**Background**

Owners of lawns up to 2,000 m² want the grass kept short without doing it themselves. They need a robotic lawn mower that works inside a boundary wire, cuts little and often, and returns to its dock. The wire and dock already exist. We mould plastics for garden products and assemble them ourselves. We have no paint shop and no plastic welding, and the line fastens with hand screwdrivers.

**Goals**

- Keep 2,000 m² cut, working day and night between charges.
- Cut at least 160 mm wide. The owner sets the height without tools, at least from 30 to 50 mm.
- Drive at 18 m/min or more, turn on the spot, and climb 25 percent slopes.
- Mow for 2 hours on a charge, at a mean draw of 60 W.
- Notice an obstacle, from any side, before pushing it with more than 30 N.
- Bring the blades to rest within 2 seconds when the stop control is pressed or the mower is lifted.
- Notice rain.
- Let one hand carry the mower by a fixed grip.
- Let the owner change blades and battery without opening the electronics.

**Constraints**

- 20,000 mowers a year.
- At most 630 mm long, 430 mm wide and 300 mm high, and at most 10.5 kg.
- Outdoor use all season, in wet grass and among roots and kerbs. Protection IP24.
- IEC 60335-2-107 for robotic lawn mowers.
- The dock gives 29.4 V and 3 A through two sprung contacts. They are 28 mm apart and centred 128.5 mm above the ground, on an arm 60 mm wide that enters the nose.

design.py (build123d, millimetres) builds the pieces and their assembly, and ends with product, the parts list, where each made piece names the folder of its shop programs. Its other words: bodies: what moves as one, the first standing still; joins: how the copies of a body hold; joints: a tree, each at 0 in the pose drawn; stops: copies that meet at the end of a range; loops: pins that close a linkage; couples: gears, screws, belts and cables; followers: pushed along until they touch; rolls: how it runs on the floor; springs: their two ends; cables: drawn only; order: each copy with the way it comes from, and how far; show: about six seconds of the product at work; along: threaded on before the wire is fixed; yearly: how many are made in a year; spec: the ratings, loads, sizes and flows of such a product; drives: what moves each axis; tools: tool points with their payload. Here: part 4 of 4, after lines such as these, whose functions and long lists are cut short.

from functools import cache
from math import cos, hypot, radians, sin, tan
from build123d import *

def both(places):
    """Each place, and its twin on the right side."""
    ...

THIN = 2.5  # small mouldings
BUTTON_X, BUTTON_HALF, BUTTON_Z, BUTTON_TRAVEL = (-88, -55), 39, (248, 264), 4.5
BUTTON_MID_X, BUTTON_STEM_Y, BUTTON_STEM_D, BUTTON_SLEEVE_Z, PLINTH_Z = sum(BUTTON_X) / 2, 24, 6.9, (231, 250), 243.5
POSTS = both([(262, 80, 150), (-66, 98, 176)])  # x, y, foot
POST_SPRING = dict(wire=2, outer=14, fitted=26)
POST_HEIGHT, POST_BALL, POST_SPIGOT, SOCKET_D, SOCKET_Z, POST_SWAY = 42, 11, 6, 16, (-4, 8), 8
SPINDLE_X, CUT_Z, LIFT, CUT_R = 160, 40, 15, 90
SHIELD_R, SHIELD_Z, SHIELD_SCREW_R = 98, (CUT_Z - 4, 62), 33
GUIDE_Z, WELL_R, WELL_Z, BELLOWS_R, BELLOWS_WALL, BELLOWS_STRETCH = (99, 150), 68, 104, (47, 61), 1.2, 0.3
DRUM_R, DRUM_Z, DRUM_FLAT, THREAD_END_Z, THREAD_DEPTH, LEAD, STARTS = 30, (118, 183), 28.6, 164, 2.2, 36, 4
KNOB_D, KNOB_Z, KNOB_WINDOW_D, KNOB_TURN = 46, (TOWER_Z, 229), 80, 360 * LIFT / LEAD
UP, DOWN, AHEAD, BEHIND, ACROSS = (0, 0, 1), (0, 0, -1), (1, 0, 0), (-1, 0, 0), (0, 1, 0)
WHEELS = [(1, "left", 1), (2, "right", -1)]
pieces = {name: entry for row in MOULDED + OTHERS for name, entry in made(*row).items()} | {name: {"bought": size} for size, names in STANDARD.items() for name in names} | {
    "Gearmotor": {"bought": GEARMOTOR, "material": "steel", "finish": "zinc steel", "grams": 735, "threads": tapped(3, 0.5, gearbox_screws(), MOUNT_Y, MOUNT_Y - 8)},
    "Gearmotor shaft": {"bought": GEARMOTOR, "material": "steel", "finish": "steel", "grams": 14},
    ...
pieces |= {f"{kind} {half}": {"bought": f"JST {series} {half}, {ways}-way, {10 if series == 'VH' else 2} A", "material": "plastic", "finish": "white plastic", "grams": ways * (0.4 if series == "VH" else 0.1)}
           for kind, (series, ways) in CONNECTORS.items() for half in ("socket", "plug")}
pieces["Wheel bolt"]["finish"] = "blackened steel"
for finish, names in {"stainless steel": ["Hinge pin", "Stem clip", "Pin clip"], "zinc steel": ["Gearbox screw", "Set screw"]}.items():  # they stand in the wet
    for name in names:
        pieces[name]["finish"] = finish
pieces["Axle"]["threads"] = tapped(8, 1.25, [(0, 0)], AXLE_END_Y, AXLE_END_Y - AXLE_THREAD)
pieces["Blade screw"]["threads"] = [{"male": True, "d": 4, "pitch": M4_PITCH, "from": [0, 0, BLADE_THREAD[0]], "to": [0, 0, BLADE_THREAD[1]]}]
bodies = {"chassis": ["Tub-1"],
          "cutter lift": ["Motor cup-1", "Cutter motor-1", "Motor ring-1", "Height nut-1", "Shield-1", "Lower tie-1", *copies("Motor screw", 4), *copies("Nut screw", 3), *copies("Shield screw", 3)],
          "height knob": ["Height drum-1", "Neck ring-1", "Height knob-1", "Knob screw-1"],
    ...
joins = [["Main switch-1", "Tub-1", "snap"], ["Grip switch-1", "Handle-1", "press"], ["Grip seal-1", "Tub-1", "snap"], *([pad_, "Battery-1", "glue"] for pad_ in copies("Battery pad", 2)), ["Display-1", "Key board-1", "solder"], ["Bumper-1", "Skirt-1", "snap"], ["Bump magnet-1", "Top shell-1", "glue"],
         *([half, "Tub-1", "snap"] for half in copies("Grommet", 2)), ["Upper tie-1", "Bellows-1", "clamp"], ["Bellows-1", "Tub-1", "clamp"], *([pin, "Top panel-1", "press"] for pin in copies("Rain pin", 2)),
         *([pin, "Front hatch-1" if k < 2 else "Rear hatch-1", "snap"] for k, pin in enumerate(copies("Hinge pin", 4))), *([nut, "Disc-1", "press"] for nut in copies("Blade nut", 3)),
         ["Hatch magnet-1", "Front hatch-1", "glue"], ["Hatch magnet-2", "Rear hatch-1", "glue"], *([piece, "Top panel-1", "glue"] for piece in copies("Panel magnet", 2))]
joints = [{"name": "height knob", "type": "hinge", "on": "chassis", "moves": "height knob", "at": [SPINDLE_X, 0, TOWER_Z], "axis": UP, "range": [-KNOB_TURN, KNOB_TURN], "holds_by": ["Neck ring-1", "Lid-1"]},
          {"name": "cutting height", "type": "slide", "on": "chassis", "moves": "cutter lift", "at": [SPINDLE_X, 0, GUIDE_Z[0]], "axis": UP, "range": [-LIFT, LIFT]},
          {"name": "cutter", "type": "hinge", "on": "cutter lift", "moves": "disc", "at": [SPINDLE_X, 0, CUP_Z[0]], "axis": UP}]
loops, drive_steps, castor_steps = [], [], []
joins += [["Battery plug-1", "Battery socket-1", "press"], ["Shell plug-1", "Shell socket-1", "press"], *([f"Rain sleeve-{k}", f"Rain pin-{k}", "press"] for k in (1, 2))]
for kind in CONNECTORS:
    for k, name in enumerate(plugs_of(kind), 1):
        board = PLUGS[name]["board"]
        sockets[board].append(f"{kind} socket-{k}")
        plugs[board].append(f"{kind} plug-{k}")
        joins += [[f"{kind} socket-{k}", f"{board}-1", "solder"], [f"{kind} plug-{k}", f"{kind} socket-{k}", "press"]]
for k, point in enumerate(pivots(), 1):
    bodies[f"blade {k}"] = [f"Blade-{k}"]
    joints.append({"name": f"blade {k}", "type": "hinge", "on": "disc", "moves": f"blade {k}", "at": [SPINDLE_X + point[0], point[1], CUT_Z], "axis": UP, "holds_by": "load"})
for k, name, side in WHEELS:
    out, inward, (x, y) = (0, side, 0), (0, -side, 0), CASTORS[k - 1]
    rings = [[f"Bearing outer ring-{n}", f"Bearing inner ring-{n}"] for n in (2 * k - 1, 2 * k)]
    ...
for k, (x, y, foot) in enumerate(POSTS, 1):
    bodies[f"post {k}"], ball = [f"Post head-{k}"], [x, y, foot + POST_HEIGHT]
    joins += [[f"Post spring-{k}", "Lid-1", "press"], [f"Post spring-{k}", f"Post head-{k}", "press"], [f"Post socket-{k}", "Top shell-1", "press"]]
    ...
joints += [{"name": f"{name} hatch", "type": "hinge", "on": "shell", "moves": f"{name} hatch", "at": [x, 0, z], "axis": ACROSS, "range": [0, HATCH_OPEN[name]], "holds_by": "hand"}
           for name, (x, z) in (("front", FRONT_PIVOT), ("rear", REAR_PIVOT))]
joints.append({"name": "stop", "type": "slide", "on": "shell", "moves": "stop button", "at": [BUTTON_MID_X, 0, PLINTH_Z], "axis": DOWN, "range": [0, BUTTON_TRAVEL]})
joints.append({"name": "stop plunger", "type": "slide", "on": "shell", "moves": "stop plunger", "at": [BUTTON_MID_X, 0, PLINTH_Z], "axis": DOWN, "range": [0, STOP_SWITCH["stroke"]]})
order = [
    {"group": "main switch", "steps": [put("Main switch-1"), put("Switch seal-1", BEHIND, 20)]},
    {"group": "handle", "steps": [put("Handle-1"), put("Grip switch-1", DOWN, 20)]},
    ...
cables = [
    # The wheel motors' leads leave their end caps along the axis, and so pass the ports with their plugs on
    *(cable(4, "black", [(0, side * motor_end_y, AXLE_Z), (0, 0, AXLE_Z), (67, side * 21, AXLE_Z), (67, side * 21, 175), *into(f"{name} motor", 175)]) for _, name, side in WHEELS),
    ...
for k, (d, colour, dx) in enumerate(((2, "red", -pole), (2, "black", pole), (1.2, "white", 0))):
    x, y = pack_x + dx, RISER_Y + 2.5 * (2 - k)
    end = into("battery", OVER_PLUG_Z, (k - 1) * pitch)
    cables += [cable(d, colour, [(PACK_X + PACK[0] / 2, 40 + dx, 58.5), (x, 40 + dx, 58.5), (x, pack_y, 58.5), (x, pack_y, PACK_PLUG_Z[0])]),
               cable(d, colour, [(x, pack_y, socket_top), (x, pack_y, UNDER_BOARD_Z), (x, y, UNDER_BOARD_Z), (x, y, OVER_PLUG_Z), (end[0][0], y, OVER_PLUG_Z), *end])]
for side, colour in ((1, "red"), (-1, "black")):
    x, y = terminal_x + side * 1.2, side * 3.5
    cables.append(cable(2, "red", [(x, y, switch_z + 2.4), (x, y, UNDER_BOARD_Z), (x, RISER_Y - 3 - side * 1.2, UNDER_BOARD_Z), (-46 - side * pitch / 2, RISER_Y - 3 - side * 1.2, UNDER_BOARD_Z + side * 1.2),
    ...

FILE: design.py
product = {
    "name": "Robotic lawn mower", "yearly": 20000, "pieces": pieces, "bodies": bodies, "joins": joins, "joints": joints, "loops": loops,
    "couples": [{"follows": "cutting height", "drive": "height knob", "ratio": -LEAD / 360, "between": ["Height nut-1", "Height drum-1"], "starts": STARTS}],
    "followers": [{"joint": "stop plunger", "between": ["Stop plunger-1", "Stop button-1"], "toward": -1}],
    "stops": [*({"joint": "height knob", "at": end, "between": ["Height knob-1", "Lid-1"]} for end in (-KNOB_TURN, KNOB_TURN)),
              {"joint": "stop", "at": BUTTON_TRAVEL, "between": ["Stop button-1", "Top panel-1"]}, {"joint": "stop", "at": 0, "between": ["Stop washer-1", "Top panel-1"]}],
    "springs": [{"copy": f"Stop spring-{k}", "from": ["shell", [x, y, PLINTH_Z]], "to": ["stop button", [x, y, BUTTON_Z[1] - THIN]]} for k, (x, y) in enumerate(both([(BUTTON_MID_X, BUTTON_STEM_Y)]), 1)]
    + [{"copy": f"Post spring-{k}", "from": ["chassis", [x, y, z]], "to": [f"post {k}", [x, y, z + POST_SPRING["fitted"]]]} for k, (x, y, z) in enumerate(POSTS, 1)]
    + [{"copy": "Bellows-1", "from": ["chassis", [SPINDLE_X, 0, WELL_Z]], "to": ["cutter lift", [SPINDLE_X, 0, SHIELD_Z[1]]]}],
    "drives": [*({"joint": f"{name} wheel", "by": [f"Gearmotor-{k}", f"Gearmotor shaft-{k}"], "rated": 4.5, "peak": 8.5, "speed": 195} for k, name, _ in WHEELS),  # 22 m/min
               {"joint": "cutter", "by": ["Cutter motor-1", "Cutter rotor-1"], "rated": 0.17, "peak": 0.24, "speed": 3500 * 6}],
    "tools": [{"on": "Disc-1", "at": [SPINDLE_X, 0, CUT_Z], "payload_kg": 0}],
    "rolls": {"along": AHEAD, "wheels": [wheel for k, name, _ in WHEELS for wheel in ([f"{name} wheel", f"Tyre-{k}"], [f"{name} castor wheel", f"Castor wheel-{k}"])]},
    "cables": cables, "order": order,
    "show": [{"move": {"front hatch": 80, "rear hatch": 80}, "seconds": 0.8}, {"move": {"height knob": 120}, "seconds": 1}, {"move": {"front hatch": 0, "rear hatch": 0}, "seconds": 0.7},
             {"move": {"roll": 600, "cutter": 2160}, "seconds": 2, "steady": True}, {"move": {"bump": -POST_SWAY, "cutter": 2520}, "seconds": 0.3},
             {"move": {"bump": 0, "roll": 400, "cutter": 3600, "left castor.turn": 180, "right castor.turn": 180}, "seconds": 1}, {"move": {"stop": BUTTON_TRAVEL}, "seconds": 0.3}, {"move": {"stop": 0}, "seconds": 0.3}],
    "spec": {"size": [565, 384, 264], "grams": 9300, "volts": 25.2, "watts": 60, "ip": 24, "run_hours": 2,
             "loads": [{"on": "Handle-1", "newtons": 90, "way": UP}, {"on": "Bumper-1", "newtons": 30, "way": (-1, 0, 0)}, {"joint": "left wheel", "newton_metres": 3}]},
}
